Hello,

We survey storm drains, culverts and large ducts. We need a tethered, battery-driven tracked robot that carries a video camera and lights into them, so that nobody has to crawl in. We expect to take 150 a year, at a factory cost below 2,400 euros each, without tether, reel and console.

It goes down through 600 mm manhole covers into chambers 1,000 mm across, where it must stand flat before it drives off. It works in round pipes from 600 mm bore and in box culverts from 350 mm high. One person handles it, so 13 kg is the limit. We lower it and haul it back by rope, with a pull of up to 500 N.

Expect silt, splashing, standing water 50 mm deep and loose rubble 40 mm high. It must climb a 20 degree slope with 4 kg of instruments on its back and 20 N of drag from the tether. We want at least 25 m a minute, and two hours of normal survey on a charge. If the link drops, the drives must stop within a second.

From the console the operator must be able to look 80 degrees to either side, 60 up and 25 down, in full HD. If the robot will stand crooked, we want to level the picture before the run, by 10 degrees.

It must take our tether plug, whose flanged 4-pole socket has a 24 mm body and four M3 screws on a 25 mm square. Our chargers give 12.6 V at 5 A. The battery's state must be readable on the robot.

Regards

## Design

**What the shaft and the slope demand**

1. **Envelope.** The flat chamber floor limits the plan, and the cover limits the cross-section. I settle on 735 mm over the end rails, 344 over the tracks and 273 to the camera's highest corner when tilted and leaned. The plan diagonal is √(735² + 344²) = 812 mm, and the section's is √(344² + 273²) = 439 mm.

2. **Pull.** At the limits, 13 kg plus 4 kg on 20 degrees needs 17 · 9.81 · sin 20° + 20 = 77 N. The track's cord runs at 36.3 mm radius on the sprocket, so each side needs 38.5 · 0.0363 = 1.4 N·m. A bought 12 V, 40 W gearmotor rated at 2 N·m covers that. Its 138 rpm at 11.1 V gives 0.52 m/s.

**A dry box between two tracks**

3. **Hull.** It is 470 × 210 × 105 mm, folded from 1.5 mm steel and welded. A casting would need tooling that 150 a year cannot repay within the price. The belly is 62 mm up and has no holes: battery and boards stand on studs welded to the floor. The lid is aluminium, on soft foam that about 70 N should squeeze by a third.

4. **Motors across the nose.** Lengthwise motors would need bevel gears. Back to back, two 90 mm motors and their 7 mm mounts fill 194 of the 207 mm inside, and each drives its sprocket directly.

5. **Separate drive bearings.** A jammed track pulls 5 / 0.0363 = 138 N, while its other run goes slack. On the gearbox's own shaft, 50.5 mm out, this would put 138 · 0.0505 = 7.0 N·m of bending on the small bearings of a 36 mm gearbox. So a flanged housing carries a stainless shaft in two 6000 bearings, 11 mm between centres. The outer one sees 138 · 21 / 11 = 263 N. The gearbox's keyed shaft slides in a socket and carries torque only. A lip seal on a replaceable sleeve keeps the water out.

**Keeping the track on over rubble**

6. **Track.** This is a 50 mm rubber band with 54 cleats, moulded round an aramid ply. Lugs inside it mesh with a twelve-tooth acetal sprocket and run between twin wheel discs, which guide the band without flanges. Ground contact is 266 mm long on a 294 mm gauge, so the robot can steer by track speed alone.

7. **Sprung wheels.** Fixed rollers are cheaper, but would rock the camera on every stone. Each side has three 55 mm wheels on 5 mm steel arms that lift 15 mm. A middle arm's spring holds 39 N at 22.3 mm from the pivot, so its wheel lifts at 39 · 22.3 / 23.5 = 37 N. With 17 kg in all, an even share is 28 N.

8. **Tension.** A screw adjuster alone would let the track go slack as the arms rise. One compression spring pushes the idler back and the rear arm down, with (49.3 − 39.5) · 10.4 = 102 N. The front sprocket pulls on the upper run, so a jam draws the idler forward with up to 276 N. A locked M5 jack screw stops it.

9. **Side frame.** The arms lie between a 5 mm and a 3 mm aluminium plate, 15 mm apart. Each frame hangs on eight blind pins welded to the hull wall, so no frame screw enters the hull. One outer plate fits both sides.

**Seeing, and levelling the picture**

10. **Camera head.** Pan (±90°) and tilt (−30° to +70°) are servos. Levelling is a hand-set ball with a wing screw, because a third powered axis would cost more than an occasional adjustment deserves. Tilt needs less than 0.13 kg · 9.81 · 0.015 m = 0.02 N·m against 0.05 rated. Pan has 0.4 N·m rated, and turns in its own sealed bearing. An open cable loop allows the travel without slip rings.

11. **Lamps.** Two 6 W spotlights stand 138 mm apart on folded steel brackets, aimed by hand through ±18°.

**Power, rope and leads**

12. **Battery.** The charger's 12.6 V means three lithium cells in series. The pack holds 11.1 · 10.4 = 115 Wh, or 2.3 hours at 50 W. The power button feeds the main relay's coil, so releasing it cuts both drives.

13. **Rails.** The handle is solid 12 mm steel bar, and the front rail 10 × 1 mm tube. Both are welded on short stubs to the hull's walls, which need no holes for them. The front rail reaches beyond the camera.

14. **Leads.** Camera and lamp leads enter by one M16 gland behind the pedestal. The harness runs in clips along both walls.

**Making, at 150 a year**

- Hull panels, lid, arms, plates, brackets, carrier: laser-cut, and folded where needed.
- Posts, axles, shafts, wheel discs, ball joint: turned from bar.
- Sprocket teeth, idler sliders, jack blocks, camera case: milled.
- Track: press-moulded round its ply.
- Steel sheet is powder-coated; most outside aluminium is anodised or coated.
- Bought: gearmotors, servos, camera module, lamps, battery, link module, meter, sockets, glands, bearings, seals, circlips, screws and straps.

**Assembly and service**

1. Weld studs, pins, panels and rails; leak-test and coat the hull.
2. Fit panel parts and the deck gland.
3. Fit the motors from inside, then the housings, hubs and sprockets from outside.
4. Build each side frame on the bench and screw it to the wall pins.
5. Clamp the idler forward, slide the track on, let the idler go, add the outer discs and their circlips, then set and lock the jack with two 8 mm spanners through the plates' notch.
6. Fit the pan servo under the deck, then camera head and lamps.
7. Lower in the carrier with its boards, strap in the battery, plug in and close the lid's four screws.

A track comes off sideways once the jack is backed off, the idler clamped forward and the outer discs removed.

**Check against the brief**

- 600 mm cover: met, 439 mm. 1,000 mm chamber: met, 812 mm.
- 600 mm bore: met. The cleats' outer edges ride 49 mm above the invert, so the camera reaches 322 mm. 350 mm culvert: met, 273 mm.
- 13 kg: about 12 kg estimated; to be weighed.
- 500 N rope pull: to be tested. Each half of the handle carries 250 N across 100 mm, shared as two moments of 12.5 N·m. In 10 × 1 mm tube that would make 12,500 / 58 = 216 MPa, against 235 yield, and a robot hung in a shaft needs more margin. The solid 12 mm bar sees 12,500 / 170 = 74 MPa, for 0.5 kg more. The 7 mm stubs, their welds and the 1.5 mm sheet behind them still have to be worked out.
- 50 mm water: met by height for the hull. The lowest sealed opening is 86 mm up, and 71 with all arms raised. Splash sealing: to be tested. The road wheels' bearings, 38.5 mm up, run under water and silt, and are drawn with shields only: they must be changed for sealed stainless ones.
- 40 mm rubble: met under the belly, with 47 mm at full wheel lift. Met beside the tracks too: screws in the axles' ends would stand out 6.6 mm on either side, only 33.5 mm up, so circlips hold the wheels. The bearings lie 2 mm deep in the discs, which leaves 1.1 mm for the clip's groove and 0.9 mm of axle beyond it, all within the track's width.
- 20 degree slope with 4 kg: this takes 1.4 of the 2 N·m a side. That the other 0.6 covers the tracks' own friction isn't shown, and has to be measured. It needs a grip of 77 / 157 = 0.49, to be tested on wet silt. The lid has no fixings for the instruments, so two webbing straps, 20 mm wide and 1 mm thick, are to come in the box; they aren't in the model yet. One ties the instruments to the sides of the front rail. The other goes round the hull just ahead of the handle's ends, and takes 1 mm of the 47 under the belly: looped round the handle, it would pass 1.5 mm from the track, which has up to 2 mm of side play.
- 25 m a minute: met at 11.1 V, with 31. Near the end of a charge, at 9 V, it falls to about 31 · 9 / 11.1 = 25, so there it is to be tested.
- Two hours: 2.3 at 50 W, but nothing yet shows that a normal survey draws no more. Lamps, link and camera take 12 + 2 + 1.5 = 15.5 W, which leaves 34.5 W for the motors, servos and controller; their draw on a survey run must be measured. Both motors at rated current and the lamps draw 93 + 12 = 105 W, so steady climbing at that torque shortens it to about 1.1 hours.
- Stop on lost link: met on the flat, 0.5 s. There is no brake, and shorted motors may creep on a steep slope. There the controller holds the tracks by the motors' encoders. That takes 17 · 9.81 · sin 20° = 57 N, or 28.5 · 0.0363 = 1.0 N·m a side, half the rated torque; the standing motors' heating has to be tested. If the rope hauls the robot away meanwhile, the controller holds the tracks' new place, and never drives them back to the old one.
- Camera angles: met one at a time, ±90°, +70° and −30°. Looking 25° down at 80° to the side: missed, because a lamp blocks the view; even with the camera level it hides what lies more than about 14° below. Side views get only stray light. The lamps must move to the camera head, and pan and tilt with it; its height, the loads on both servos and the ball's grip have to be worked out anew.
- Full HD: met, 1080p. Levelling: met for the view ahead, 15°. The ball turns with the pan, so a picture levelled ahead leans when the camera looks to the side. Is that enough for you, or should we design a costlier head that levels below the pan?
- Tether socket: met, 4-pole, with a 24 mm body and four M3 screws on a 25 mm square. Charger: met, by a socket for 12.6 V and 5 A. Battery display: met, by an LCD meter on the rear slope that reads while the robot is on.
- Cost: not costed; all parts and labour have to be priced against the 2,400 euros before release. The folded hull, the shared plates, the hand-set ball and a single moulded part serve it.

Two more points stay open. The arms lead, so a sharp step lifts the hull rather than the wheel; the climb over 40 mm rubble is to be tested. A sideways blow above about 350 N on an end wheel is estimated to dent the hull wall, which must be stiffened behind the end pins.

The model below still has the lamps on the deck, shielded wheel bearings and unstiffened hull walls. We can't release it before the lamps have moved to the camera head, the bearings are sealed ones and the walls are stiffened. The levelling waits for your answer.

design.py (build123d, millimetres) builds the pieces and their assembly, and ends with product, the parts list, where each made piece names the folder of its shop programs. Its other words: bodies: what moves as one, the first standing still; joins: how the copies of a body hold; joints: a tree, each at 0 in the pose drawn; stops: copies that meet at the end of a range; couples: gears, screws, belts and cables; followers: pushed along until they touch; rolls: how it runs on the floor; springs: their two ends; cables: drawn only; order: each copy with the way it comes from, and how far; show: about six seconds of the product at work; along: threaded on before the wire is fixed; bends: pressed aside as the other moves; carries: the load of its use; yearly: how many are made in a year; spec: the ratings, loads, sizes and flows of such a product; drives: what moves each axis; tools: tool points with their payload. Part 1 of 3:

FILE: design.py
"""Tracked pipeline inspection crawler. x to the robot's right, y forward from the hull's rear wall, z up from the floor."""
import functools
import math

from build123d import *


SIDES = (1, -1)  # right, left
CLEAR = {2: 2.4, 3: 3.4, 4: 4.5, 5: 5.5, 6: 6.6}
PITCH = {2: 0.4, 3: 0.5, 4: 0.7, 5: 0.8, 6: 1}
CLINCH_HOLE = {3: 4.2, 4: 5.4}  # for self-clinching nuts
EDGE = 0.5  # chamfer on turned ends and lead-ins
PRESS, SEAT_PRESS, STUD_PRESS = 0.04, 0.01, 0.03  # interference of turned pieces in reamed holes, of bearing seats in aluminium, and of studs and posts
FLAT_SEAL, SEATED, BONDED_T = 0.5, 0.4, 1  # a panel seal's thickness, free and squeezed, and a bonded seal's
UP = (Align.CENTER, Align.CENTER, Align.MIN)
DOWN = (Align.CENTER, Align.CENTER, Align.MAX)

# Hull
SHEET = BEND_R = 1.5  # every fold's inner radius is one thickness
HULL_L, HULL_W, BELLY, DECK = 470, 210, 62, 167
WALL_X = HULL_W / 2
INSIDE_X, FLOOR, CEILING = WALL_X - SHEET, BELLY + SHEET, DECK - SHEET
REAR_TOP, SLOPE, BROW_R = 143, 28, 15  # the slope is rolled over into the deck
SLOPE_RUN = (DECK - REAR_TOP) / math.tan(math.radians(SLOPE))
HATCH_Y, LIP, RELIEF = (72, 388), 12, 1.5
LID_Y, SKIRT, LID_PLAY = (62, 418), 18, 0.5
LID_NOTCH = 25  # clears the gland's hexagon at any angle
GASKET_T, GASKET_W, GASKET_INSET, GASKET_SQUEEZE = 3, 4, 2, 1  # soft closed-cell EPDM, ASTM D1056 2A0: about 70 N shut the lid
VENT, VENT_HOLE = (274, 158), 3  # in the left wall, under the lid's skirt, behind a membrane
RIB, RIB_INSET = (178, 14, 12), 5  # two ribs keep the lid's ends down on the gasket
LID_TOP = DECK + GASKET_T - GASKET_SQUEEZE + SHEET
LID_X = WALL_X + LID_PLAY + SHEET
LID_SCREWS = [(193, 158), (355, 158)]

# Rear panel: places along the slope, and on the wall below it
PANEL_S, PANEL_X = 26, 56
BUTTON_HOLE, CHARGE_HOLE, METER_HOLE = 16.2, 20.2, (58.5, 28.5)
TETHER_Z, TETHER_HOLE, TETHER_SQUARE = 108, 24.2, 25

# Handle and front rail: each half is a leg, then (bend to the left, radius, straight) up to the centre line
RAIL_D, HANDLE_D, RAIL_Z, RAIL_SPACER = 10, 12, 141, (7, 2.5)  # a tube in front and a solid bar behind; the spacers are welded to the walls, and the rails to them
RAIL_WALL, RAIL_PLUG = 1, (1, 8)  # a plug's head and shank
RAIL_X = WALL_X + RAIL_SPACER[1] + RAIL_D / 2
HANDLE_START, HANDLE_LEG, HANDLE_BENDS = 141, 133, [(-90, 25, 18.5), (90, 20, 57.5), (-90, 50, 0)]
FRONT_START, FRONT_LEG, FRONT_BENDS = 336, 126, [(90, 25, 17.5), (-90, 20, 47), (90, 25, 25)]
HANDLE_WELDS, FRONT_WELDS = [38, 86, 134], [342, 376, 410, 444]
CORNER_X, CORNER_L, CORNER_MITRE = 100, 6.45, 38.5  # two more stand on the rear wall, mitred to the handle's first bends

# Running gear, as (y, z)
TRACK_X, TRACK_W, BAND, CORD, LINKS = 147, 50, 3, 1.3, 54
CORD_T, CORD_W = 0.6, 46  # the woven ply that carries the pull lies buried in the band
CORD_PIN = (1.3, 2.5)  # the mould's forked pins hold it by its edges, under the cleats, from either side in turn
CLEAT_H, CLEAT_ROOT, CLEAT_TIP, CLEAT_LONG, CLEAT_SHORT = 8, 7, 4, 48, 34
DIMPLE_D, DIMPLE_DEEP, DIMPLE_APART = 2.5, 0.5, 20
SEAM_W, SEAM_DEEP = 0.5, 0.3  # along both edges of the band
LUG_H, LUG_ROOT, LUG_R, LUG_LONG, LUG_SHORT = 6.5, 9, 13, 26, 22  # each flank is an arc about a point of the cord
WHEEL_D, WHEEL_W, IDLER_D, IDLER_W, SPROCKET_D, SPROCKET_W = 55, 11, 72, 10, 70, 24
WHEEL_Z, WHEEL_Y0, STATION = CLEAT_H + BAND + WHEEL_D / 2, 121, 133
WHEELS = [(WHEEL_Y0 + k * STATION, WHEEL_Z) for k in range(3)]
IDLER, SPROCKET = (55, 95), (431, 105)
BOW, BOW_R = (140, 137), 300  # the upper run arches over this point
TEETH, TOOTH_PHASE, TOOTH_R, GAP_R, GAP_AT, GAP_MOUTH = 12, 10, 1, 4, 31.5, 10  # a tooth bears at the lug's root, on an 11 degree flank that doesn't push it out

# Side frame: two plates, with the arms between them
GAP, OUTER_T, INNER_T = 15, 3, 5
OUTER_X, INNER_X = TRACK_X + GAP / 2 + OUTER_T, TRACK_X - GAP / 2 - INNER_T
PLATE_TOP, PLATE_BOTTOM, NOTCH_Y, NOTCH_Z, ARCH_Z, SPROCKET_ROOM = 121, 50, (116, 175), 97, 64, 37
NOTCH_LEDGE = (125.5, 100)  # the notch's floor steps up over the rear bump post, to leave a web above its hole
ARCH = (-19, -7, 15, 28)  # room for the axle, from each wheel's centre
PIVOT_FROM_WHEEL = (-23.5, 34.5)
PIVOTS = [(y + PIVOT_FROM_WHEEL[0], z + PIVOT_FROM_WHEEL[1]) for y, z in WHEELS]
REBOUND, BUMP, LOWER, ANCHOR = (1.5, 13), (25.5, 21), (-40.5, 3), (-78.5, 3)  # posts, from each pivot
REAR_REBOUND = (-22.5, 0)  # this post bears the idler's slider too
INNER_WINDOWS = [((176, 62), (56, 12)), ((309, 62), (56, 12)), ((228, 103), (40, 20)), ((327, 101), (58, 24))]  # they let the silt out
UPPER_Z, UPPER_Y0, UPPER_STEP, BLOCK_Y = 114, 109, 89.5, 94
POST_D, POST_BORE, PIVOT_PLAY, SLOT_PLAY = 8, CLEAR[5], 0.1, 0.4
POST_SPIGOT, POST_THREAD = (6, INNER_T - 0.5), 8.5  # every post is pressed into the inner plate, up to a shoulder
GROOVE_D, GROOVE_W = 7, 2.65
WALL_PIN, WALL_PIN_THREAD = (7.1, 20), 9.5  # the side frame is hung on eight blind pins
PIN_FOOT, PIN_HOLE = (16, 2), 6  # each stands in a locating hole, on a foot that is welded tight all round; the wall bears 350 N sideways at an end wheel
STANDOFF_X = WALL_X + PIN_FOOT[1]
STANDOFF_D, STANDOFF_L, STANDOFF_SOCKET = 11, INNER_X - STANDOFF_X, (7.5, 19)


def from_pivots(offset):
    return [(y + offset[0], z + offset[1]) for y, z in PIVOTS]


ANCHORS, BUMPS = from_pivots(ANCHOR)[1:], from_pivots(BUMP)
REBOUNDS = from_pivots(REAR_REBOUND)[:1] + from_pivots(REBOUND)[1:]
UPPERS = [(UPPER_Y0 + k * UPPER_STEP, UPPER_Z) for k in range(4)]
PLAIN_MOUNTS, END_PIVOTS = UPPERS + from_pivots(LOWER)[1:], PIVOTS[::2]
MOUNTS = PLAIN_MOUNTS + END_PIVOTS  # these screws go on through the standoffs, into the wall's pins
CAPS = [PIVOTS[1]] + REBOUNDS[1:] + BUMPS
TIES = [REBOUNDS[0], (BLOCK_Y, UPPER_Z)] + ANCHORS
SPACERS = CAPS + TIES[:2]

# Swing arms and axles
ARM_T, ARM_HUB_R, ARM_BOSS_R, EAR, EAR_R, EAR_HOLE, FINGER_W, LIFT = 5, 8.5, 11, (-9, -20.5), 4.5, 4, 7, 28
BUSH_D, BUSH_FLANGE, BUSH_L = 11, 14, GAP - 0.6  # its end play leaves room for the plates' coats, and for a thick inner plate
AXLE_D, AXLE_SEAT, AXLE_COLLAR, COLLAR_W = 13, 14, 16, 2
AXLE_CLIP, AXLE_GROOVE = (9.6, 13, 1), 1.1  # DIN 471, 10 x 1; it keeps the wheel on, within the track's width
WHEEL_BEARING, WHEEL_BORE, WHEEL_LIP, WHEEL_BOSS = (10, 22, 6), 20.6, 2, 32  # 6900, between a lip and a circlip
CIRCLIP, CIRCLIP_GROOVE = (18.6, 23, 1), 1.1  # DIN 472, 22 x 1
# The middle and front arms' springs are wound open, so they have no initial tension: 7.7 N/mm, 39 N fitted and 122 N at the bump stop, with 730 MPa in the hooks.
SPRING_WIRE, SPRING_D, SPRING_COILS, SPRING_STRETCH, HOOK_MOUTH = 2.3, 14, 19.75, 5, ARM_T + 0.3
SPRING_TEST, TENSION_TEST = 39, 102  # each batch of springs is tried at its fitted length, within 10 % of these newtons

# Track tensioner
# One compression spring pushes the idler back and the rear arm's crank forward. It keeps 56 N in the track (37 to 80 N as the arms move), and takes up the
# 15.5 mm that they can free. The crank's lever balances the track's on the rear arm, with 27 N left for the wheel. A pull above the tension goes to the jack screw.
TENSION_WIRE, TENSION_COILS, TENSION_FREE = 2.1, 9.75, 49.3  # 10.4 N/mm: 102 N fitted, 156 N and 650 MPa at the bump stop
TENSION, JACK_TAKE_UP = (-10, 3), 9  # the idler's travel back and forward, and how far the jack can follow it
CRANK, CRANK_R, CRANK_ROOT, CRANK_ROOT_R, CRANK_PIN = (13, 17), 3.5, (14, 2), 4.5, (3, 10)
FORK_D, FORK_SLOT, FORK_END, GUIDE_SEAT, GUIDE_COLLAR, GUIDE_STEM = 11, ARM_T + 0.5, 4.5, 6, (13, 2), (9, 27)  # the spring's guide, from its pin
JACK_Z, JACK_L, JACK_THREAD = 105.5, 60, 12  # with the track on and all wheels down, the screw is run up to the slider and locked, through the plates' notch
JACK_NUT = 15  # DIN 6334 M5: the long lock nut reaches past the bump post and the ledge, and an 8 mm open spanner takes it by its front end
SLIDER_T, SLIDER_R, SLIDER_NOSE, SLIDER_TOE, BLOCK = GAP - 0.4, 11, 28, 31, ((87, 116), (101, 120))
SPRING_SEAT, SEAT_R = (10, PIVOTS[0][1] + CRANK[1] - IDLER[1]), 3  # from the idler's axle; the round corners centre the spring
SLIDER_TOP, SLIDER_HEEL, GUIDE_Y, GUIDE_PLAY = 16, 6, 66, 0.3  # the slider runs between the block above and a post below, so that the jack screw is not bent

# Track drive, outward from the gearbox's face
MOTOR_D, MOTOR_L, MOTOR_PILOT, MOTOR_PCD, MOTOR_SHAFT = 36, 90, 22, 28, (8, 18)
FLANGE_D, FLANGE_PCD, FLANGE_T, FLANGE_GASKET, FLANGE_SQUEEZE = 56, 47, 5.7, 1, 0.2
MOUNT_T, SPIGOT_D, SPIGOT_L, MOUNT_BORE, MOUNT_SINK = 7, 38, 4, 19, 3.5
MOTOR_X = INSIDE_X - MOUNT_T
DRIVE_BEARING, SEAL = (10, 26, 8), (15, 26, 5)  # 6000; DIN 3760 lip seal
BEARING_X, BEARING_GAP, HOUSING_D, HOUSING_END, HOUSING_BORE = TRACK_X - 25, 3, 34, TRACK_X - 0.5, 22
HEAD_X, HEAD_D, SHOULDER_D = 101, 18, 13
SLEEVE_X, SLEEVE_RECESS = BEARING_X + 2 * DRIVE_BEARING[2] + BEARING_GAP, (12.4, 2)  # the lip runs on a sleeve, and an O-ring 10 x 1.5 seals that to the shaft
HUB_FLANGE_X, HUB_FLANGE_D, HUB_PILOT, HUB_WASHER = (TRACK_X + 0.5, TRACK_X + 6.5), 42, 18, (16, 4.3, 3)
SPROCKET_X, SPROCKET_PCD = TRACK_X + SPROCKET_W / 2, 34
SHAFT_END, SHAFT_THREAD, SOCKET_X = SPROCKET_X - 0.5, 11, MOTOR_X + MOTOR_SHAFT[1] + 1.5
KEY, KEY_X, KEYSEAT, KEYWAY = (3, 10), TRACK_X + 5.6, 1.8, 1.4  # DIN 6885 A 3 x 3 x 10, which such gearboxes have on their 8 shaft too
MOTOR_KEY_X, CHIP_GROOVE = HEAD_X + 5.5, (11.4, HEAD_X + 11.5, HEAD_X + 13.5)  # the gearbox's keyed shaft slides in its socket, so no thrust reaches it

# Equipment in the hull
CARRIER, CARRIER_Y, CARRIER_T, CARRIER_STUD, SHORT_SPACER = (176, 296), 234, 2, (160, 280), (10, 6.5, 4)
FLOOR_STUD, STUD_FLANGE = (4, 12), (5.5, 0.8)  # ISO 13918 PT, welded onto the unpierced floor
CARRIER_Z = FLOOR + SHORT_SPACER[2]
CARRIER_TOP, BOARD_Z, BOARD_T, BOARD_INSET = CARRIER_Z + CARRIER_T, CARRIER_Z + 10, 1.6, 5
DRIVE_BOARD, DRIVE_BOARD_AT = (140, 86), (0, 328)
CONTROL_BOARD, CONTROL_BOARD_AT = (100, 70), (-30, 140)
LINK_BOARD, LINK_BOARD_AT = (46, 70), (55, 140)
LINK_PLUGS = {"video": (0, 26), "control": (-17, 0), "tether": (0, -28)}
LINK_SOCKETS = {"video": (6.8, 3.2, 4.2), "control": (5.8, 12.4, 7), "tether": (7.4, 5.8, 7)}  # all open upward: Molex PicoBlade 4-way, JST XH 4-way and 2-way
DRIVE_PLUGS = {"battery": (-50, -35), "right motor": (36, 36), "left motor": (-36, 36), "button": (-64, -14), "meter": (-64, 2), "charge": (16, -35), "supply": (62, -18), "signals": (42, -37)}
CONTROL_PLUGS = {"supply": (32, 29), "signals": (10, 29), "right encoder": (-13, 29), "left encoder": (-30, 29), "pan": (-44, 14), "camera": (-44, -2), "right lamp": (-33, -29), "left lamp": (-22, -29), "link": (44, 0)}
BATTERY, BATTERY_Y, TRAY_L, TRAY_WALL, STRAP_W, STRAP_SCREWS = (112, 70, 40), 228, 152, 16, 44, (138, 26)
PAD, PAD_SQUEEZE = (100, 40, 5), 1.6
BATTERY_Z = CARRIER_TOP + SHEET
STRAP_H = BATTERY[2] + PAD[2] - PAD_SQUEEZE + SHEET
CLIP_Y, LANE_X, LANE_Z = (215, 270), (94, 98.5), (122, 126.5, 131)  # the harness runs along both walls, clear of the battery

# Camera pedestal
PAN_Y, GLAND_AT, GLAND_D, GLAND_BORE = 450, (10, 408), 16, 10  # M16 x 1.5; the leads rise outside the circle that the wing screw sweeps
CAMERA_LEAD, LAMP_LEAD, GROMMET_SQUEEZE = 3.5, 3, 0.8
BASE_D, BASE_FLATS, BASE_H, PAN_BEARING = 24, 22, 10.5, (10, 19, 5)  # 6800
PAN_LIP = (12, 19, 3)  # a lip seal closes the seat above the bearing, flush with the base's top
STEM_D, STEM_L, STEM_THREAD, STEM_BORE = 14, 7, 4.3, 10.1  # M14 x 1, and a plain pilot above it
PEDESTAL_D, WAIST_D, BODY_Z, BALL_Z, BALL_D = 24, PAN_LIP[0], (180, 198), 192, 16
ORING_Z, ORING_GROOVE = 166, (7.7, 2)
TAIL_D, CLIP, CLIP_GROOVE, TANG = 8, (6, 12, 0.7), 0.8, (3, 2.5)  # DIN 6799 6 under the stem, then a tang
PAN_SPLINE, TILT_SPLINE, SPLINE_PLAY = (25, 5.9, 5.45), (20, 3.95, 3.6), 0.05  # servo splines 25T and 20T: teeth, tip, root
SPLINE_Z, SPLINE_L, COUPLER, COUPLER_SLOT = (151.5, 155), 3, (11, 6), (3.05, 2.8)  # the tang floats in the coupler's slot
SOCKET_D = PAN_SPLINE[2] + SPLINE_PLAY
PAN_CASE, PAN_SERVO_X, SERVO_BOSS = (40, 20, 25), 10, 13  # case, its middle from the spline
PAN_SERVO_HOLES, PAN_SERVO_Z = [(PAN_SERVO_X + x, y) for x in (-24, 24) for y in (-5, 5)], SPLINE_Z[0] - 10  # standard servo, 48 x 10
SERVO_MOUNT, SERVO_MOUNT_Y, SERVO_MOUNT_TOP, MOUNT_BOSS, MOUNT_PILOT = (56, 28), 4, 155, 20, 2  # its front lies along the hull's wall
SERVO_CHANNEL, SERVO_THREAD = (41, SPLINE_Z[0] - 1.7), 6.5
PLUG_D, PLUG_Z, PLUG_RELIEF, SEAT_HOLE = 20, (181.5, 187), 1.5, (5, 4.5)  # M20 x 1, with a 90 degree seat in its end
CUP_D, CUP_THREAD, MOUTH_D, LIP_SLOPE, LIP_PLAY = 16.5, 6, 12.6, 35, 0.05  # the ball goes in from below, and stays under the lip
SOCKET_EDGE, WING_BOSS, WING_REACH, WING_THREAD, BALL_PAD, PAD_CUP = 1.2, 9, 17, 6.5, (4.1, 4), 3.5
NECK_D, PLATFORM_D, PLATFORM_Z, PLATFORM_SINK, STUD_THREAD = 8, 20, (201, 205.5), 2, 7.3

# Camera: its own z points forward from the back face
CAMERA, CAMERA_Y, TILT_Z, TILT_IN, FRONT_T = (40, 44, 21), 447, 241, 9, 7
TILT_Y = CAMERA_Y + TILT_IN
CASE_SCREWS, CASE_NOTCH, NOTCH_DEEP, CASE_R, CORNER_R = (34, 38), 2.8, 9.5, 2, 2.7
LEDGE, SERVO_FLOOR, SERVO_LUGS = 10, 5, [(8, -8.5), (8, 16.5)]
CAVITY, LUG_BAY, SERVO_BAY = ((2.25, 0), (31.5, 28.6)), ((6.5, 9.75), (12, 19.5)), ((7.75, 4), (20.5, 20.6))
LENS_D, LENS_L, LENS_HOLDER, MODULE_SCREWS = 14, 16, (17, 17, 3), [(-10.5, 10.5), (10.5, -10.5)]
MODULE_POST, MODULE_POST_FLATS, MODULE_POST_THREAD = 4, 3, 3  # the board stands on two M2 spacers, with its lens holder and parts clear of the case
LEAD_THREAD, LEAD_STEM, LEAD_GLAND = (6, 0.75), 5, (8, 8)  # a miniature gland, M6 x 0.75, seals and grips the lead; its stem ends inside the back wall
SNOUT, WINDOW, WINDOW_PLAY = (20, 14.5), (17, 1.5), 0.2  # the lens looks through a bonded glass
CASE_GASKET, CASE_SQUEEZE, CASE_RIM, SHAFT_RECESS = 1, 0.2, 2, (5.6, 1.3)  # and an O-ring 4 x 1 seals the tilt shaft
FRONT_Z = CAMERA[2] + CASE_GASKET - CASE_SQUEEZE
MODULE_Z = FRONT_Z - MODULE_POST
BRACKET_W, BRACKET_Y, CHEEK_Y, CHEEK_TOP, CHEEK_KNEE, HORN_R = 48, (437, 463), (450, 462), 255, 5, 7
CHEEK_X, TILT_PLAY = BRACKET_W / 2 - SHEET, 0.4
TILT_BUSH, TILT_BORE, TILT_THREAD, SPLINE_HOLE, M2_THREAD, M2_DRILL = (5, 8), 3.1, 4.6, 4.2, 4.7, 5.5

# Lamps
LAMP_X, LAMP_Y, LAMP_Z, LAMP_STRIP, LAMP_T, LEAD_HOLE = 69, 428.5, 205, 25, 2.5, 7
FIN_D, FIN_L, FINS, BEZEL_D, BEZEL_L, LAMP_SCREWS = 44, 28, 30, 53, 21, 11
BEZEL_SEAT, BEZEL_THREAD = FIN_L + 2, 48
FOOT_L, FOOT_H, LAMP_BOLT_Z, UPRIGHT_TOP, AIM_Y, AIM_R, AIM = 33, 15, 176, 221, 441, 14, 18


# ---------------------------------------------------------------- drawing helpers

def polar(r, degrees, centre=(0, 0)):
    return centre[0] + r * math.cos(math.radians(degrees)), centre[1] + r * math.sin(math.radians(degrees))


def corners(size, centre=(0, 0), inset=0):
    return [(centre[0] + a * (size[0] / 2 - inset), centre[1] + b * (size[1] / 2 - inset)) for b in (-1, 1) for a in (-1, 1)]


def ring_of(d, count, start=0):
    return [polar(d / 2, start + k * 360 / count) for k in range(count)]


def spline_points(spline, play=0):
    teeth, tip, root = spline
    return [polar(((root if k % 2 else tip) + play) / 2, k * 180 / teeth) for k in range(2 * teeth)]


def serrated(spline, z, play=0):
    with BuildSketch(Plane.XY.offset(z)) as outline:
        Polygon(*spline_points(spline, play), align=None)
    return outline.sketch


def wrap(circles):
    """Arcs and straights of a band laid anticlockwise round circles (centre, radius)."""
    pairs = zip(circles, circles[1:] + circles[:1])
    leave = [math.degrees(math.atan2(b[1] - a[1], b[0] - a[0]) - math.acos((r - s) / math.dist(a, b))) for (a, r), (b, s) in pairs]
    edges = []
    for k, (centre, r) in enumerate(circles):
        after, s = circles[(k + 1) % len(circles)]
        middle = leave[k - 1] + (leave[k] - leave[k - 1]) % 360 / 2
        edges.append(Edge.make_three_point_arc(*(polar(r, a, centre) for a in (leave[k - 1], middle, leave[k]))))
        edges.append(Edge.make_line(polar(r, leave[k], centre), polar(s, leave[k], after)))
    return edges


def folded(points, plane, t=SHEET, rolled=()):
    """Section of a folded sheet. The points are its outer corners; the metal lies on their left. rolled: (corner, inner radius) of wider bends."""
    points = [Vector(p) for p in points]
    ways = [(b - a).normalized() for a, b in zip(points, points[1:])]
    lefts = [Vector(-w.Y, w.X) for w in ways]
    inner = [p + (a + b) * t / (1 + a.dot(b)) for p, a, b in zip(points, lefts[:1] + lefts, lefts + lefts[-1:])]
    with BuildSketch() as section:
        with BuildLine():
            Polyline(*points, *reversed(inner), close=True)
        make_face()
        for k in range(1, len(points) - 1):
            convex, r = ways[k - 1].cross(ways[k]).Z > 0, dict(rolled).get(k, t)
            fillet(section.vertices().sort_by_distance(points[k])[0], r + t * convex)
            fillet(section.vertices().sort_by_distance(inner[k])[0], r + t * (not convex))
    return plane * section.sketch


def turned(points, broken=(), edge=EDGE):
    """Half section for a revolve about z, from (diameter, z); the corners numbered in broken are chamfered."""
    with BuildSketch() as half:
        Polygon(*[(d / 2, z) for d, z in points], align=None)
        for k in broken:
            chamfer(half.vertices().sort_by_distance((points[k][0] / 2, points[k][1]))[0], edge)
    return Plane.XZ * half.sketch


def bore(d, depth):
    Cylinder(d / 2, depth, align=DOWN, mode=Mode.SUBTRACT)


def tapped(d, thread, drill):
    bore(d, thread)
    bore(d - PITCH[d], drill)


def facing(origin, way):
    return Location(Plane(origin, z_dir=way))


SLOPE_PLANE = Plane((0, 0, REAR_TOP), (1, 0, 0), (0, -math.sin(math.radians(SLOPE)), math.cos(math.radians(SLOPE))))
TETHER_PLANE = Plane((0, 0, TETHER_Z), (1, 0, 0), (0, -1, 0))
CAMERA_PLANE = Plane((0, CAMERA_Y, TILT_Z), (1, 0, 0), (0, 1, 0))
RAIL_WELDS = [(y, RAIL_Z) for y in HANDLE_WELDS + FRONT_WELDS]
FLANGE_HOLES, MOTOR_HOLES, SPROCKET_HOLES = ring_of(FLANGE_PCD, 4, 45), ring_of(MOTOR_PCD, 4), ring_of(SPROCKET_PCD, 3, 15)
STUDS, TETHER_HOLES = corners(CARRIER_STUD, (0, CARRIER_Y)), corners((TETHER_SQUARE, TETHER_SQUARE), (0, TETHER_Z))
STRAP_HOLES = corners(STRAP_SCREWS, (0, BATTERY_Y))
BOARD_HOLES = [p for size, at in ((DRIVE_BOARD, DRIVE_BOARD_AT), (CONTROL_BOARD, CONTROL_BOARD_AT), (LINK_BOARD, LINK_BOARD_AT)) for p in corners(size, at, BOARD_INSET)]


# ---------------------------------------------------------------- hull

def make_hull_tub():
    lip_x = WALL_X - LIP
    with BuildPart() as tub:
        extrude(folded([(-WALL_X, DECK), (-WALL_X, BELLY), (WALL_X, BELLY), (WALL_X, DECK)], Plane.XZ), HULL_L, dir=(0, 1, 0))
        with BuildSketch(Plane.YZ) as waste:
            Polygon((0, REAR_TOP), (SLOPE_RUN, DECK), (LID_Y[0], DECK), (0, LID_TOP), align=None)
            fillet(waste.vertices().sort_by_distance((SLOPE_RUN, DECK))[0], BROW_R)
            with Locations((sum(HATCH_Y) / 2, DECK)):
                Rectangle(HATCH_Y[1] - HATCH_Y[0] + 2 * RELIEF, 2 * (BEND_R + SHEET + 1))
        extrude(amount=HULL_W, both=True, mode=Mode.SUBTRACT)
        lips = Plane.XZ.offset(-HATCH_Y[0])
        extrude(folded([(WALL_X, DECK - 5), (WALL_X, DECK), (lip_x, DECK)], lips), HATCH_Y[1] - HATCH_Y[0], dir=(0, 1, 0))
        extrude(folded([(-lip_x, DECK), (-WALL_X, DECK), (-WALL_X, DECK - 5)], lips), HATCH_Y[1] - HATCH_Y[0], dir=(0, 1, 0))
        with BuildSketch(Plane.YZ):
            for places, d in ((MOUNTS, PIN_HOLE), (LID_SCREWS, CLINCH_HOLE[4])):
                with Locations(*places):
                    Circle(d / 2)
            with Locations(SPROCKET):
                Circle(SPIGOT_D / 2 + 0.15)
                with Locations(*FLANGE_HOLES):
                    Circle(CLEAR[4] / 2)
        extrude(amount=HULL_W, both=True, mode=Mode.SUBTRACT)
        with Locations(facing((-WALL_X, *VENT), (-1, 0, 0))):
            bore(VENT_HOLE, SHEET)
    return tub.part


def wall_feet():
    """The two lower corners of an end panel, which clear the tub's bends."""
    with BuildSketch(Plane.XZ) as feet:
        for s in SIDES:
            Polygon(*[(s * INSIDE_X, FLOOR), (s * INSIDE_X, FLOOR + BEND_R), (s * (INSIDE_X - BEND_R), FLOOR)][::s], align=None)
    return feet.sketch


def make_rear_panel():
    with BuildPart() as panel:
        extrude(folded([(HATCH_Y[0] - 0.3, DECK), (SLOPE_RUN, DECK), (0, REAR_TOP), (0, FLOOR)], Plane.YZ, rolled=[(1, BROW_R - SHEET)]), INSIDE_X, both=True)
        extrude(wall_feet(), SHEET, dir=(0, 1, 0), mode=Mode.SUBTRACT)
        with BuildSketch(SLOPE_PLANE):
            with Locations((-PANEL_X, PANEL_S)):
                Circle(BUTTON_HOLE / 2)
            with Locations((0, PANEL_S)):
                Rectangle(*METER_HOLE)
            with Locations((PANEL_X, PANEL_S)):
                Circle(CHARGE_HOLE / 2)
        extrude(amount=-SHEET, mode=Mode.SUBTRACT)
        with BuildSketch(TETHER_PLANE):
            Circle(TETHER_HOLE / 2)
            with GridLocations(TETHER_SQUARE, TETHER_SQUARE, 2, 2):
                Circle(CLINCH_HOLE[3] / 2)
        extrude(amount=-SHEET, mode=Mode.SUBTRACT)
    return panel.part


def make_front_panel():
    with BuildPart() as panel:
        extrude(folded([(HULL_L, FLOOR), (HULL_L, DECK), (HATCH_Y[1] + 0.3, DECK)], Plane.YZ), INSIDE_X, both=True)
        extrude(Pos(0, HULL_L) * wall_feet(), SHEET, dir=(0, -1, 0), mode=Mode.SUBTRACT)
        holes = [((0, PAN_Y), STEM_D + 0.2), (GLAND_AT, GLAND_D + 0.2)]
        holes += [((s * LAMP_X, AIM_Y), CLINCH_HOLE[4]) for s in SIDES] + [((s * LAMP_X, AIM_Y + AIM_R), 3 - STUD_PRESS) for s in SIDES]
        for (x, y), d in holes:
            with Locations((x, y, DECK)):
                bore(d, SHEET)
    return panel.part


def make_lid():
    hem = LID_TOP - SKIRT
    with BuildPart() as lid:
        extrude(folded([(LID_X, hem), (LID_X, LID_TOP), (-LID_X, LID_TOP), (-LID_X, hem)], Plane.XZ.offset(-LID_Y[0])), LID_Y[1] - LID_Y[0], dir=(0, 1, 0))
        with BuildSketch(Plane.YZ):
            with Locations(*[(y, z + (CLEAR[4] - 4) / 2) for y, z in LID_SCREWS]):  # the gasket holds each hole's lower edge against its screw
                Circle(CLEAR[4] / 2)
        extrude(amount=HULL_W, both=True, mode=Mode.SUBTRACT)
        with BuildSketch(Plane.XY.offset(LID_TOP)):
            SlotCenterPoint((GLAND_AT[0], LID_Y[1] + LID_NOTCH), GLAND_AT, LID_NOTCH)
        extrude(amount=-SHEET, mode=Mode.SUBTRACT)
    return lid.part


def make_lid_rib():
    length, flat_leg, web = RIB
    with BuildPart() as rib:
        extrude(folded([(flat_leg, 0), (0, 0), (0, -web)], Plane.YZ), length / 2, both=True)
    return rib.part


def make_lid_gasket():
    opening = (2 * (WALL_X - LIP + GASKET_INSET), HATCH_Y[1] - HATCH_Y[0] + 2 * GASKET_INSET)
    with BuildPart() as gasket:
        with BuildSketch():
            RectangleRounded(opening[0] + 2 * GASKET_W, opening[1] + 2 * GASKET_W, 2)
            RectangleRounded(*opening, 2, mode=Mode.SUBTRACT)
        extrude(amount=GASKET_T)
    return gasket.part


def rail_steps(leg, bends):
    """The whole rail as (straight, bend, radius): a half, and its mirror image."""
    straights, arcs = [leg] + [b[2] for b in bends], [b[:2] for b in bends]
    straights = straights[:-1] + [2 * straights[-1]] + straights[-2::-1]
    steps = [(run, *arc) for run, arc in zip(straights, arcs + arcs[::-1] + [(0, 0)])]
    middle = len(bends)
    if not straights[middle]:
        steps[middle - 1:middle + 1] = [(straights[middle - 1], 2 * arcs[-1][0], arcs[-1][1])]
    return steps


def bent_rail(d, start, way, steps, hole=0):
    x = WALL_X + RAIL_SPACER[1] + d / 2
    with BuildPart() as rail:
        with BuildLine() as path:
            at, heading = Vector(x, start), Vector(0, way)
            for run, angle, radius in steps:
                at = Line(at, at + heading * run) @ 1
                if angle:
                    arc = JernArc(at, heading, radius, angle)
                    at, heading = arc @ 1, arc % 1
        with BuildSketch(Plane((x, start, 0), z_dir=(0, way, 0))):
            Circle(d / 2)
            if hole:
                Circle(hole / 2, mode=Mode.SUBTRACT)
        sweep(path=path.wire())
    return rail.part


def make_handle():
    return bent_rail(HANDLE_D, HANDLE_START, -1, rail_steps(HANDLE_LEG, HANDLE_BENDS))


def make_front_rail():
    return bent_rail(RAIL_D, FRONT_START, 1, rail_steps(FRONT_LEG, FRONT_BENDS), RAIL_D - 2 * RAIL_WALL)


def make_rail_spacer():
    with BuildPart() as stub:
        Cylinder(RAIL_SPACER[0] / 2, RAIL_SPACER[1], align=UP)
    return stub.part


def make_corner_spacer():
    d = RAIL_SPACER[0]
    with BuildPart() as stub:
        Cylinder(d / 2, CORNER_L + d, align=UP)
        split(bisect_by=Plane(Location((0, 0, CORNER_L), (0, CORNER_MITRE, 0))), keep=Keep.BOTTOM)
    return stub.part


def make_wall_pin():
    """From the wall's outer face."""
    (d, long), (foot, thick), spigot = WALL_PIN, PIN_FOOT, PIN_HOLE - 0.15
    with BuildPart() as pin:
        revolve(turned([(0, -SHEET), (spigot, -SHEET), (spigot, 0), (foot, 0), (foot, thick), (d, thick), (d, long), (0, long)], (1, 6), 0.3))
        with Locations((0, 0, long)):
            tapped(5, WALL_PIN_THREAD, WALL_PIN_THREAD + 2.5)
    return pin.part


def sleeve(outside, inside, length):
    with BuildPart() as tube:
        revolve(turned([(inside, 0), (outside, 0), (outside, length), (inside, length)], (1, 2), 0.3))
    return tube.part


def make_short_spacer():
    return sleeve(*SHORT_SPACER)


# ---------------------------------------------------------------- side frames; flat pieces are drawn in (y, z)

def plate_outline():
    arches = [(y + dy, z) for y, _ in WHEELS for dy, z in zip(ARCH, (PLATE_BOTTOM, ARCH_Z, ARCH_Z, PLATE_BOTTOM))][1:-2]
    nose = WHEELS[-1][0] + ARCH[2] + 2
    tail = [(70, PLATE_TOP), (34, 103), (34, 87), (51, 71), (82, 60)]
    ledge = [(NOTCH_LEDGE[0] + NOTCH_LEDGE[1] - NOTCH_Z, NOTCH_Z), NOTCH_LEDGE, (NOTCH_Y[0], NOTCH_LEDGE[1])]
    notch = [(NOTCH_Y[1] + 2, PLATE_TOP), (NOTCH_Y[1] - 3, NOTCH_Z), *ledge, (NOTCH_Y[0], PLATE_TOP)]  # the spanners' way to the jack screw and its nut
    with BuildSketch() as plate:
        Polygon(*tail, *arches, (nose, ARCH_Z), (nose, PLATE_TOP), *notch, align=None)
        with Locations(SPROCKET):
            Circle(SPROCKET_ROOM, mode=Mode.SUBTRACT)
        fillet(plate.vertices().sort_by_distance(notch[1])[0], 10)
        fillet([v for v in plate.vertices() if math.dist((v.X, v.Y), notch[1]) > 12], 2)
        with Locations((IDLER[0] + sum(TENSION) / 2, IDLER[1])):
            SlotCenterToCenter(TENSION[1] - TENSION[0] - SLOT_PLAY, AXLE_D + SLOT_PLAY, mode=Mode.SUBTRACT)
    return plate.sketch


def make_outer_plate():
    with BuildPart() as plate:
        extrude(plate_outline(), OUTER_T)
        with Locations(*[(*p, OUTER_T) for p in CAPS + TIES + MOUNTS]):
            bore(CLEAR[5], OUTER_T)
    return plate.part


def make_inner_plate():
    with BuildPart() as plate:
        extrude(plate_outline(), INNER_T)
        with BuildSketch():
            with Locations(*MOUNTS):
                Circle(POST_D / 2)
            with Locations(*CAPS, *TIES):
                Circle(POST_SPIGOT[0] / 2)
            for centre, size in INNER_WINDOWS:
                with Locations(centre):
                    RectangleRounded(*size, 5)
        extrude(amount=INNER_T, mode=Mode.SUBTRACT)
    return plate.part


def hook_groove(middle):
    d, low, high = POST_D - PIVOT_PLAY, middle - GROOVE_W / 2, middle + GROOVE_W / 2
    return [(d, low), (GROOVE_D, low), (GROOVE_D, high), (d, high)]


def make_standoff():
    """From the hull's wall: the socket for the wall's pin, the seat in the inner plate, and a post across the gap, on which an end arm can pivot."""
    (socket, deep), seat, d, plate = STANDOFF_SOCKET, POST_D + STUD_PRESS, POST_D - PIVOT_PLAY, STANDOFF_L + INNER_T
    with BuildPart() as post:
        revolve(turned([(socket, 0), (STANDOFF_D, 0), (STANDOFF_D, STANDOFF_L), (seat, STANDOFF_L), (seat, plate - 1), (d, plate), (d, plate + GAP),
                        (POST_BORE, plate + GAP), (POST_BORE, deep), (socket, deep)], (0, 1, 2, 6), 0.3))
    return post.part


def pressed_post(groove=()):
    """Its shoulder at z = 0."""
    (spigot, long), d = POST_SPIGOT, POST_D - PIVOT_PLAY
    with BuildPart() as post:
        revolve(turned([(0, GAP), (0, -long), (spigot + STUD_PRESS, -long), (spigot + STUD_PRESS, 0), (d, 0), *groove, (d, GAP)], (2, 5 + len(groove)), 0.3))
        with Locations((0, 0, GAP)):
            tapped(5, POST_THREAD, POST_THREAD + 1.3)
    return post.part


def make_spacer():
    return pressed_post()


def make_spring_post():
    return pressed_post(hook_groove(GAP / 2))


def finger(post, turn):
    """Far end of the finger whose flank meets a post: the flank that leads (turn 1) or trails (-1) as the arm lifts."""
    reach = math.hypot(*post)
    angle = math.atan2(post[1], post[0]) - turn * math.asin((POST_D - PIVOT_PLAY + FINGER_W) / 2 / reach)
    return polar(reach, math.degrees(angle) - LIFT * (turn > 0))


AXLE_ON_ARM = (-PIVOT_FROM_WHEEL[0], -PIVOT_FROM_WHEEL[1])
BEAM_MIDDLE = (AXLE_ON_ARM[0] / 2, AXLE_ON_ARM[1] / 2)


def arm_with(webs, rebound, eye, eye_d):
    """Beam, axle boss and two stop fingers; the webs, each between two circles, carry the spring's eye."""
    with BuildPart() as arm:
        with BuildSketch() as outline:
            SlotCenterPoint(BEAM_MIDDLE, AXLE_ON_ARM, 2 * ARM_HUB_R)
            with Locations(AXLE_ON_ARM):
                Circle(ARM_BOSS_R)
            for web in webs:
                add(Face(Wire(wrap(web))))
            for tip in (finger(BUMP, 1), finger(rebound, -1)):
                SlotCenterPoint((tip[0] / 2, tip[1] / 2), tip, FINGER_W)
            fillet([v for v in outline.vertices() if is_corner(outline.sketch, v)], 2)
            for place, d in (((0, 0), BUSH_D), (AXLE_ON_ARM, AXLE_SEAT), (eye, eye_d)):
                with Locations(place):
                    Circle(d / 2, mode=Mode.SUBTRACT)
        extrude(amount=ARM_T / 2, both=True)
    return arm.part


def make_swing_arm():
    return arm_with([[(EAR, EAR_R), (BEAM_MIDDLE, EAR_R + 1)]], REBOUND, EAR, EAR_HOLE)


def make_rear_arm():
    hub, root = ((0, CRANK_ROOT[1]), CRANK_ROOT_R), (CRANK_ROOT, CRANK_ROOT_R)
    return arm_with([[hub, root], [root, (CRANK, CRANK_R)]], REAR_REBOUND, CRANK, CRANK_PIN[0] + PIVOT_PLAY)


def is_corner(sketch, vertex):
    ways = [e % t for e in sketch.edges() for t in (0, 1) if (e @ t - Vector(vertex)).length < 1e-4]
    return abs(ways[0].dot(ways[1])) < 0.99


def make_pivot_bush():
    end = BUSH_L / 2
    with BuildPart() as bush:
        revolve(turned([(POST_D, -end), (BUSH_D + PRESS, -end), (BUSH_D + PRESS, ARM_T / 2), (BUSH_FLANGE, ARM_T / 2), (BUSH_FLANGE, end), (POST_D, end)], (1, 4), 0.3))
    return bush.part


def make_axle():
    shoulder = TRACK_W / 2 - WHEEL_LIP - WHEEL_BEARING[2]
    end, journal, seat, collar = TRACK_W / 2, WHEEL_BEARING[0], ARM_T / 2, ARM_T / 2 + COLLAR_W
    near, far = end - WHEEL_LIP, end - WHEEL_LIP + AXLE_GROOVE
    groove = [(journal, near), (AXLE_CLIP[0], near), (AXLE_CLIP[0], far), (journal, far)]
    with BuildPart() as axle:
        revolve(turned([(0, -end), (journal, -end), *[(d, -z) for d, z in reversed(groove)], (journal, -shoulder), (AXLE_D, -shoulder), (AXLE_D, -seat - 2), (AXLE_SEAT + PRESS, -seat - 0.5), (AXLE_SEAT + PRESS, seat), (AXLE_COLLAR, seat),
                        (AXLE_COLLAR, collar), (AXLE_D, collar), (AXLE_D, shoulder), (journal, shoulder), *groove, (journal, end), (0, end)], (1, 20), 0.3))
    return axle.part


def wheel_disc(d, width):
    seat, back = WHEEL_BEARING[1] - 0.06, -WHEEL_LIP - WHEEL_BEARING[2]
    inside = [(WHEEL_BORE, 0), (WHEEL_BORE, -WHEEL_LIP), (seat, -WHEEL_LIP), (seat, back), (CIRCLIP[1], back), (CIRCLIP[1], back - CIRCLIP_GROOVE), (seat, back - CIRCLIP_GROOVE)]
    boss = [(WHEEL_BOSS, -WHEEL_W), (WHEEL_BOSS, -width)] * (width < WHEEL_W)
    with BuildPart() as disc:
        revolve(turned([(d, -width), (d, 0), *inside, (seat, -WHEEL_W), *boss], (0, 1, 2 + len(inside))))
    return disc.part


def make_road_wheel():
    return wheel_disc(WHEEL_D, WHEEL_W)


def make_idler():
    return wheel_disc(IDLER_D, IDLER_W)


# From the middle of the wire behind the post to that in the ear's hole, across which the hook arches
HOOK_R = SPRING_D / 2 - SPRING_WIRE  # the loop slips over its post with 1.5 to spare, and is pulled into the groove
HOOK_BACK, HOOK_ARCH = (GROOVE_D + SPRING_WIRE) / 2, HOOK_R - math.sqrt(HOOK_R ** 2 - (ARM_T / 2) ** 2)
SPRING_L = HOOK_BACK + math.dist(ANCHOR, EAR) - (EAR_HOLE - SPRING_WIRE) / 2 + HOOK_ARCH
TENSION_L = PIVOTS[0][0] + CRANK[0] - GUIDE_SEAT - IDLER[0] - SPRING_SEAT[0]


def coil(wire, length):
    with BuildPart() as tube:
        Cylinder(SPRING_D / 2, length, align=UP)
        Cylinder(SPRING_D / 2 - wire, length, align=UP, mode=Mode.SUBTRACT)
    return tube.part


def make_spring():
    return coil(SPRING_WIRE, SPRING_L)


def make_tension_spring():
    return coil(TENSION_WIRE, TENSION_L)


def guide_blank():
    (collar, thick), (stem, long) = GUIDE_COLLAR, GUIDE_STEM
    floor, tip = thick - GUIDE_SEAT, -GUIDE_SEAT - long
    with BuildPart() as blank:
        revolve(turned([(0, tip), (stem, tip), (stem, -GUIDE_SEAT), (collar, -GUIDE_SEAT), (collar, floor), (FORK_D, floor), (FORK_D, FORK_END), (0, FORK_END)], (1, 6), 1))
    return blank.part


def make_spring_guide():
    """About its pin, which lies along x: the fork straddles the rear arm's crank, and the stem keeps the spring straight."""
    collar, floor = GUIDE_COLLAR[0], GUIDE_COLLAR[1] - GUIDE_SEAT
    blank = guide_blank()
    with BuildPart() as guide:
        add(blank)
        with Locations((0, 0, floor)):
            Box(FORK_SLOT, collar, FORK_END - floor, align=UP, mode=Mode.SUBTRACT)
        with Locations(facing((FORK_D / 2, 0, 0), (1, 0, 0))):
            bore(CRANK_PIN[0] - 2 * SEAT_PRESS, FORK_D)
    return guide.part


def slider_blank():
    """Round behind the axle, with flats for the block above and the post below."""
    low, high = REBOUNDS[0][1] + (POST_D - PIVOT_PLAY) / 2 + GUIDE_PLAY - IDLER[1] + 1, SLIDER_TOP - 1
    with BuildSketch() as blank:
        add(Face(Wire(wrap([((0, 0), SLIDER_R), *[(p, 1) for p in ((SLIDER_HEEL, low), (SLIDER_TOE - 1, low), (SLIDER_TOE - 1, high), (SLIDER_HEEL, high))]]))))
    return blank.sketch


def slider_outline():
    """A fork round the spring's end: its nose meets the jack screw, and its toe rides on the post."""
    blank = slider_blank()
    with BuildSketch() as outline:
        add(blank)
        with Locations(SPRING_SEAT):
            RectangleRounded(SLIDER_TOE, SPRING_D + 2 * SEAT_R, SEAT_R, align=(Align.MIN, Align.CENTER), mode=Mode.SUBTRACT)
        with Locations((SLIDER_NOSE, 0)):
            Rectangle(SLIDER_TOE, SLIDER_TOE, align=Align.MIN, mode=Mode.SUBTRACT)
        fillet(outline.vertices().sort_by_distance((SLIDER_NOSE, SLIDER_TOP))[0], 2)
        fillet([v for v in outline.vertices() if is_corner(outline.sketch, v)], 1)
    return outline.sketch


def make_idler_slider():
    with BuildPart() as slider:
        extrude(slider_outline(), SLIDER_T / 2, both=True)
        with Locations((0, 0, SLIDER_T / 2)):
            bore(AXLE_SEAT, SLIDER_T)
            bore(AXLE_COLLAR + 1, (SLIDER_T - ARM_T) / 2)
    return slider.part


def make_jack_block():
    (y0, y1), (z0, z1) = BLOCK
    with BuildPart() as block:
        with BuildSketch() as outline:
            guide = IDLER[1] + SLIDER_TOP + GUIDE_PLAY
            Polygon((y0, z0), (y1, z0), (y1, z1), (GUIDE_Y + 4, z1), (GUIDE_Y, z1 - 3), (GUIDE_Y, guide), (y0, guide), align=None)
            fillet(outline.vertices().sort_by_distance((y0, guide))[0], 3.4)
            fillet([v for v in outline.vertices() if is_corner(outline.sketch, v)], 1)
            with Locations((BLOCK_Y, UPPER_Z), UPPERS[0]):
                Circle(POST_D / 2 + 0.05, mode=Mode.SUBTRACT)
        extrude(amount=GAP / 2, both=True)
        with Locations(facing((y1, JACK_Z, 0), (1, 0, 0))):
            bore(5, JACK_THREAD)  # M5
        with Locations(facing((y0, JACK_Z, 0), (-1, 0, 0))):
            bore(CLEAR[5], y1 - y0 - JACK_THREAD)
    return block.part


# ---------------------------------------------------------------- track and drive

def track_line(out):
    """The track's path, this far outside the band's inner face; it starts on the sprocket."""
    wheels = [(SPROCKET, SPROCKET_D / 2), ((BOW[0], BOW[1] - BOW_R), BOW_R), (IDLER, IDLER_D / 2), (WHEELS[0], WHEEL_D / 2), (WHEELS[-1], WHEEL_D / 2)]
    return wrap([(centre, r + out) for centre, r in wheels])

def link_places():
    """A plane for each link, on the cord: x along the track, z outward."""
    edges = track_line(CORD)
    length = sum(e.length for e in edges)
    start = edges[0] @ 0 - Vector(SPROCKET)
    first = (math.radians(TOOTH_PHASE) - math.atan2(start.Y, start.X)) * start.length
    for k in range(LINKS):
        run = (first + k * length / LINKS) % length
        for edge in edges:
            if run <= edge.length:
                way = edge % (run / edge.length)
                yield Plane(edge @ (run / edge.length), way, (way.Y, -way.X, 0))
                break
            run -= edge.length


def tread_block(root, tip, height, way):
    """A cleat or a lug, from the cord to its tip; root and tip are (along, across)."""
    with BuildPart() as block:
        for size, z in ((root, 0), (tip, way * height)):
            with BuildSketch(Plane.XY.offset(z)):
                Rectangle(*size)
        loft(ruled=True)
    return block.part


def track_lug():
    with BuildPart() as lug:
        add(tread_block((2 * LUG_ROOT, LUG_LONG), (2 * LUG_ROOT, LUG_SHORT), CORD + LUG_H, -1))
        with BuildSketch(Plane.XZ):
            for s, mode in zip(SIDES, (Mode.ADD, Mode.INTERSECT)):
                with Locations((s * (LUG_R - LUG_ROOT / 2), 0)):
                    Circle(LUG_R, mode=mode)
        extrude(amount=LUG_LONG, both=True, mode=Mode.INTERSECT)
    return lug.part


def make_track_cord():
    with BuildPart() as cord:
        with BuildSketch():
            add(Face(Wire(track_line(CORD + CORD_T / 2))))
            add(Face(Wire(track_line(CORD - CORD_T / 2))), mode=Mode.SUBTRACT)
        extrude(amount=CORD_W / 2, both=True)
    return cord.part


def make_track():
    cord = make_track_cord()
    with BuildPart() as cleat:
        add(tread_block((CLEAT_ROOT, CLEAT_LONG + 1), (CLEAT_TIP, CLEAT_SHORT), BAND - CORD + CLEAT_H, 1))
        with Locations(*[(0, s * DIMPLE_APART / 2, BAND - CORD + CLEAT_H) for s in SIDES]):
            bore(DIMPLE_D, DIMPLE_DEEP)
        add(track_lug())
    with BuildPart() as track:
        with BuildSketch():
            add(Face(Wire(track_line(BAND))))
            add(Face(Wire(track_line(0))), mode=Mode.SUBTRACT)
        extrude(amount=TRACK_W / 2, both=True)
        with Locations(*link_places()):
            add(cleat.part)
        with BuildSketch(*[Plane.XY.offset(s * TRACK_W / 2) for s in SIDES]):
            add(Face(Wire(track_line(CORD + SEAM_W / 2))))
            add(Face(Wire(track_line(CORD - SEAM_W / 2))), mode=Mode.SUBTRACT)
        extrude(amount=SEAM_DEEP, both=True, mode=Mode.SUBTRACT)
        with Locations(*[facing((link.origin.X, link.origin.Y, SIDES[k % 2] * TRACK_W / 2), (0, 0, SIDES[k % 2])) for k, link in enumerate(link_places())]):
            bore(*CORD_PIN)
        add(cord, mode=Mode.SUBTRACT)
    return track.part


def sprocket_outline():
    mouth = SPROCKET_D / 2 + 1
    with BuildSketch() as gap:
        add(Face(Wire(wrap([((GAP_AT, 0), GAP_R), ((mouth + 0.5, 0.5 - GAP_MOUTH / 2), 0.5), ((mouth + 0.5, GAP_MOUTH / 2 - 0.5), 0.5)]))))
    with BuildSketch() as outline:
        Circle(SPROCKET_D / 2)
        with PolarLocations(0, TEETH):
            add(gap.sketch, mode=Mode.SUBTRACT)
        fillet([v for v in outline.vertices() if abs(math.hypot(v.X, v.Y) - SPROCKET_D / 2) < 0.01], TOOTH_R)
    return outline.sketch


def make_sprocket():
    """Its z points into the recess, from the outer face."""
    with BuildPart() as sprocket:
        extrude(sprocket_outline(), SPROCKET_W)
        with Locations((0, 0, SPROCKET_W)):
            bore(HUB_FLANGE_D + 1, SPROCKET_W - (SPROCKET_X - HUB_FLANGE_X[1]))
            bore(HUB_PILOT, SPROCKET_W)
            with Locations(*SPROCKET_HOLES):
                bore(CLEAR[4], SPROCKET_W)
    return sprocket.part


# The pieces of the drive stand along z as they lie along x in the robot.
def make_motor_mount():
    top, pilot = INSIDE_X + SPIGOT_L, MOTOR_X + 2.5
    with BuildPart() as mount:
        revolve(turned([(MOTOR_PILOT, MOTOR_X), (FLANGE_D, MOTOR_X), (FLANGE_D, INSIDE_X), (SPIGOT_D - 0.05, INSIDE_X), (SPIGOT_D - 0.05, top), (MOUNT_BORE, top), (MOUNT_BORE, pilot), (MOTOR_PILOT, pilot)], (0, 1, 4), 0.3))
        with Locations(*[(*p, top) for p in MOTOR_HOLES]):
            bore(CLEAR[3], top - MOTOR_X)
            bore(6, MOUNT_SINK)
        with Locations(*[(*p, INSIDE_X) for p in FLANGE_HOLES]):
            bore(4, MOUNT_T)  # M4
    return mount.part


def make_flange_gasket():
    with BuildPart() as gasket:
        with BuildSketch():
            Circle(FLANGE_D / 2)
            Circle(SPIGOT_D / 2 + 0.1, mode=Mode.SUBTRACT)
            with Locations(*FLANGE_HOLES):
                Circle(CLEAR[4] / 2, mode=Mode.SUBTRACT)
        extrude(amount=FLANGE_GASKET)
    return gasket.part


HOUSING_X = WALL_X + FLANGE_GASKET - FLANGE_SQUEEZE  # the housing stops on the mount's spigot, which sets the squeeze
FLANGE_X = HOUSING_X + FLANGE_T


def make_drive_housing():
    seat, rib, socket = DRIVE_BEARING[1] - SEAT_PRESS, BEARING_X + DRIVE_BEARING[2], INSIDE_X + SPIGOT_L
    with BuildPart() as housing:
        revolve(turned([(SPIGOT_D, HOUSING_X), (FLANGE_D, HOUSING_X), (FLANGE_D, FLANGE_X), (HOUSING_D, FLANGE_X), (HOUSING_D, HOUSING_END), (seat, HOUSING_END), (seat, rib + BEARING_GAP),
                        (HOUSING_BORE, rib + BEARING_GAP), (HOUSING_BORE, rib), (seat, rib), (seat, socket), (SPIGOT_D, socket)], (0, 2, 4, 5, 10)))
        with Locations(*[(*p, FLANGE_X) for p in FLANGE_HOLES]):
            bore(CLEAR[4], FLANGE_T)
    return housing.part


def keyseat(d, middle):
    with BuildSketch(Plane.YZ.offset(d / 2)) as slot:
        with Locations((0, middle)):
            SlotOverall(KEY[1], KEY[0], rotation=90)
    return slot.sketch


def keyway(d, start, end):
    with Locations((0, 0, start)):
        Box(d / 2 + KEYWAY, KEY[0], end - start, align=(Align.MIN, Align.CENTER, Align.MIN), mode=Mode.SUBTRACT)


def make_drive_shaft():
    journal, socket, (groove, near, far) = DRIVE_BEARING[0], MOTOR_SHAFT[0] + 0.03, CHIP_GROOVE
    with BuildPart() as shaft:
        revolve(turned([(socket, HEAD_X), (HEAD_D, HEAD_X), (HEAD_D, BEARING_X - 1), (SHOULDER_D, BEARING_X - 1), (SHOULDER_D, BEARING_X), (journal, BEARING_X), (journal, SHAFT_END), (0, SHAFT_END),
                        (0, SOCKET_X), (socket, SOCKET_X), (socket, far), (groove, far), (groove, near), (socket, near)], (0, 1, 6)))
        with Locations((0, 0, SHAFT_END)):
            tapped(4, SHAFT_THREAD, SHAFT_THREAD + 2.5)
        keyway(MOTOR_SHAFT[0], HEAD_X, near)
        extrude(keyseat(journal, KEY_X), -KEYSEAT, mode=Mode.SUBTRACT)
    return shaft.part


def make_seal_sleeve():
    hole, (recess, deep), end = DRIVE_BEARING[0] + 0.02, SLEEVE_RECESS, HUB_FLANGE_X[0]
    with BuildPart() as land:
        revolve(turned([(recess, SLEEVE_X), (SEAL[0], SLEEVE_X), (SEAL[0], end), (hole, end), (hole, SLEEVE_X + deep), (recess, SLEEVE_X + deep)], (1, 2), 0.3))
    return land.part


def make_bearing_spacer():
    return sleeve(SHOULDER_D + 1, DRIVE_BEARING[0] + 0.1, BEARING_GAP)


def make_hub_washer():
    return sleeve(*HUB_WASHER)


def make_sprocket_hub():
    (x0, x1), hole = HUB_FLANGE_X, DRIVE_BEARING[0] + 0.02
    with BuildPart() as hub:
        revolve(turned([(hole, x0), (HUB_FLANGE_D, x0), (HUB_FLANGE_D, x1), (HUB_PILOT - 0.05, x1), (HUB_PILOT - 0.05, SPROCKET_X), (hole, SPROCKET_X)], (0, 1, 2, 4), 0.3))
        with Locations(*[(x, -y, x1) for x, y in SPROCKET_HOLES]):
            bore(4, x1 - x0)  # M4
        keyway(DRIVE_BEARING[0], x0, SPROCKET_X)
    return hub.part


# ---------------------------------------------------------------- equipment

def make_carrier():
    with BuildPart() as plate:
        with BuildSketch():
            with Locations((0, CARRIER_Y)):
                RectangleRounded(*CARRIER, 6)
            with Locations((0, BATTERY_Y), DRIVE_BOARD_AT):
                RectangleRounded(96, 48, 8, mode=Mode.SUBTRACT)
            for places, d in ((STUDS, CLEAR[4]), (STRAP_HOLES, CLINCH_HOLE[4]), (BOARD_HOLES, CLINCH_HOLE[3])):
                with Locations(*places):
                    Circle(d / 2, mode=Mode.SUBTRACT)
        extrude(amount=CARRIER_T)
    return plate.part


def make_battery_tray():
    half = BATTERY[1] / 2 + BEND_R + SHEET
    with BuildPart() as tray:
        extrude(folded([(-half, TRAY_WALL), (-half, 0), (half, 0), (half, TRAY_WALL)], Plane.YZ), TRAY_L / 2, both=True)
        with Locations(*[(*p, SHEET) for p in corners(STRAP_SCREWS)]):
            bore(CLEAR[4], SHEET)
    return tray.part


def make_battery_strap():
    half, end = BATTERY[0] / 2 + 0.5 + SHEET, TRAY_L / 2
    with BuildPart() as strap:
        extrude(folded([(end, SHEET), (half, SHEET), (half, STRAP_H), (-half, STRAP_H), (-half, SHEET), (-end, SHEET)], Plane.XZ), STRAP_W / 2, both=True)
        with Locations(*[(*p, SHEET) for p in corners(STRAP_SCREWS)]):
            bore(CLEAR[4], SHEET)
    return strap.part


def make_battery_pad():
    with BuildPart() as pad:
        with BuildSketch():
            RectangleRounded(*PAD[:2], 3)
        extrude(amount=PAD[2])
    return pad.part


def bare_board(size):
    with BuildPart() as board:
        with BuildSketch():
            Rectangle(*size)
            with Locations(*corners(size, inset=BOARD_INSET)):
                Circle(3.2 / 2, mode=Mode.SUBTRACT)
        extrude(amount=BOARD_T)
    return board.part


def make_drive_board():
    return bare_board(DRIVE_BOARD)


def make_control_board():
    return bare_board(CONTROL_BOARD)


# ---------------------------------------------------------------- camera head and lamp brackets

BASE_TOP, STEM_END = DECK + BASE_H, DECK - STEM_L
LIP_SEAL_Z = BASE_TOP - PAN_LIP[2]
PAN_BEARING_Z = LIP_SEAL_Z - PAN_BEARING[2] - 0.3  # the seal stays clear of the inner ring
CLIP_Z = STEM_END - 0.1 - CLIP_GROOVE
TANG_Z = CLIP_Z - 1.2 - TANG[1]
SEAT_APEX = BALL_Z - BALL_D / 2 * math.sqrt(2)
PAD_X = math.sqrt(BALL_D ** 2 - PAD_CUP ** 2) / 2
NOTCHES = corners(CASE_SCREWS, inset=-CASE_NOTCH)


def make_pan_base():
    seat, floor = PAN_BEARING[1] - SEAT_PRESS, PAN_BEARING_Z
    with BuildPart() as base:
        revolve(turned([(STEM_BORE, STEM_END), (STEM_D, STEM_END), (STEM_D, DECK + SEATED), (BASE_D, DECK + SEATED), (BASE_D, BASE_TOP), (seat, BASE_TOP), (seat, floor), (seat - 3, floor), (seat - 3, floor - 0.5),
                        (STEM_BORE, floor - 0.5)], (1, 4, 5, 9)))
        extrude(hexagon(BASE_FLATS, STEM_END), BASE_TOP - STEM_END, mode=Mode.INTERSECT)
    return base.part
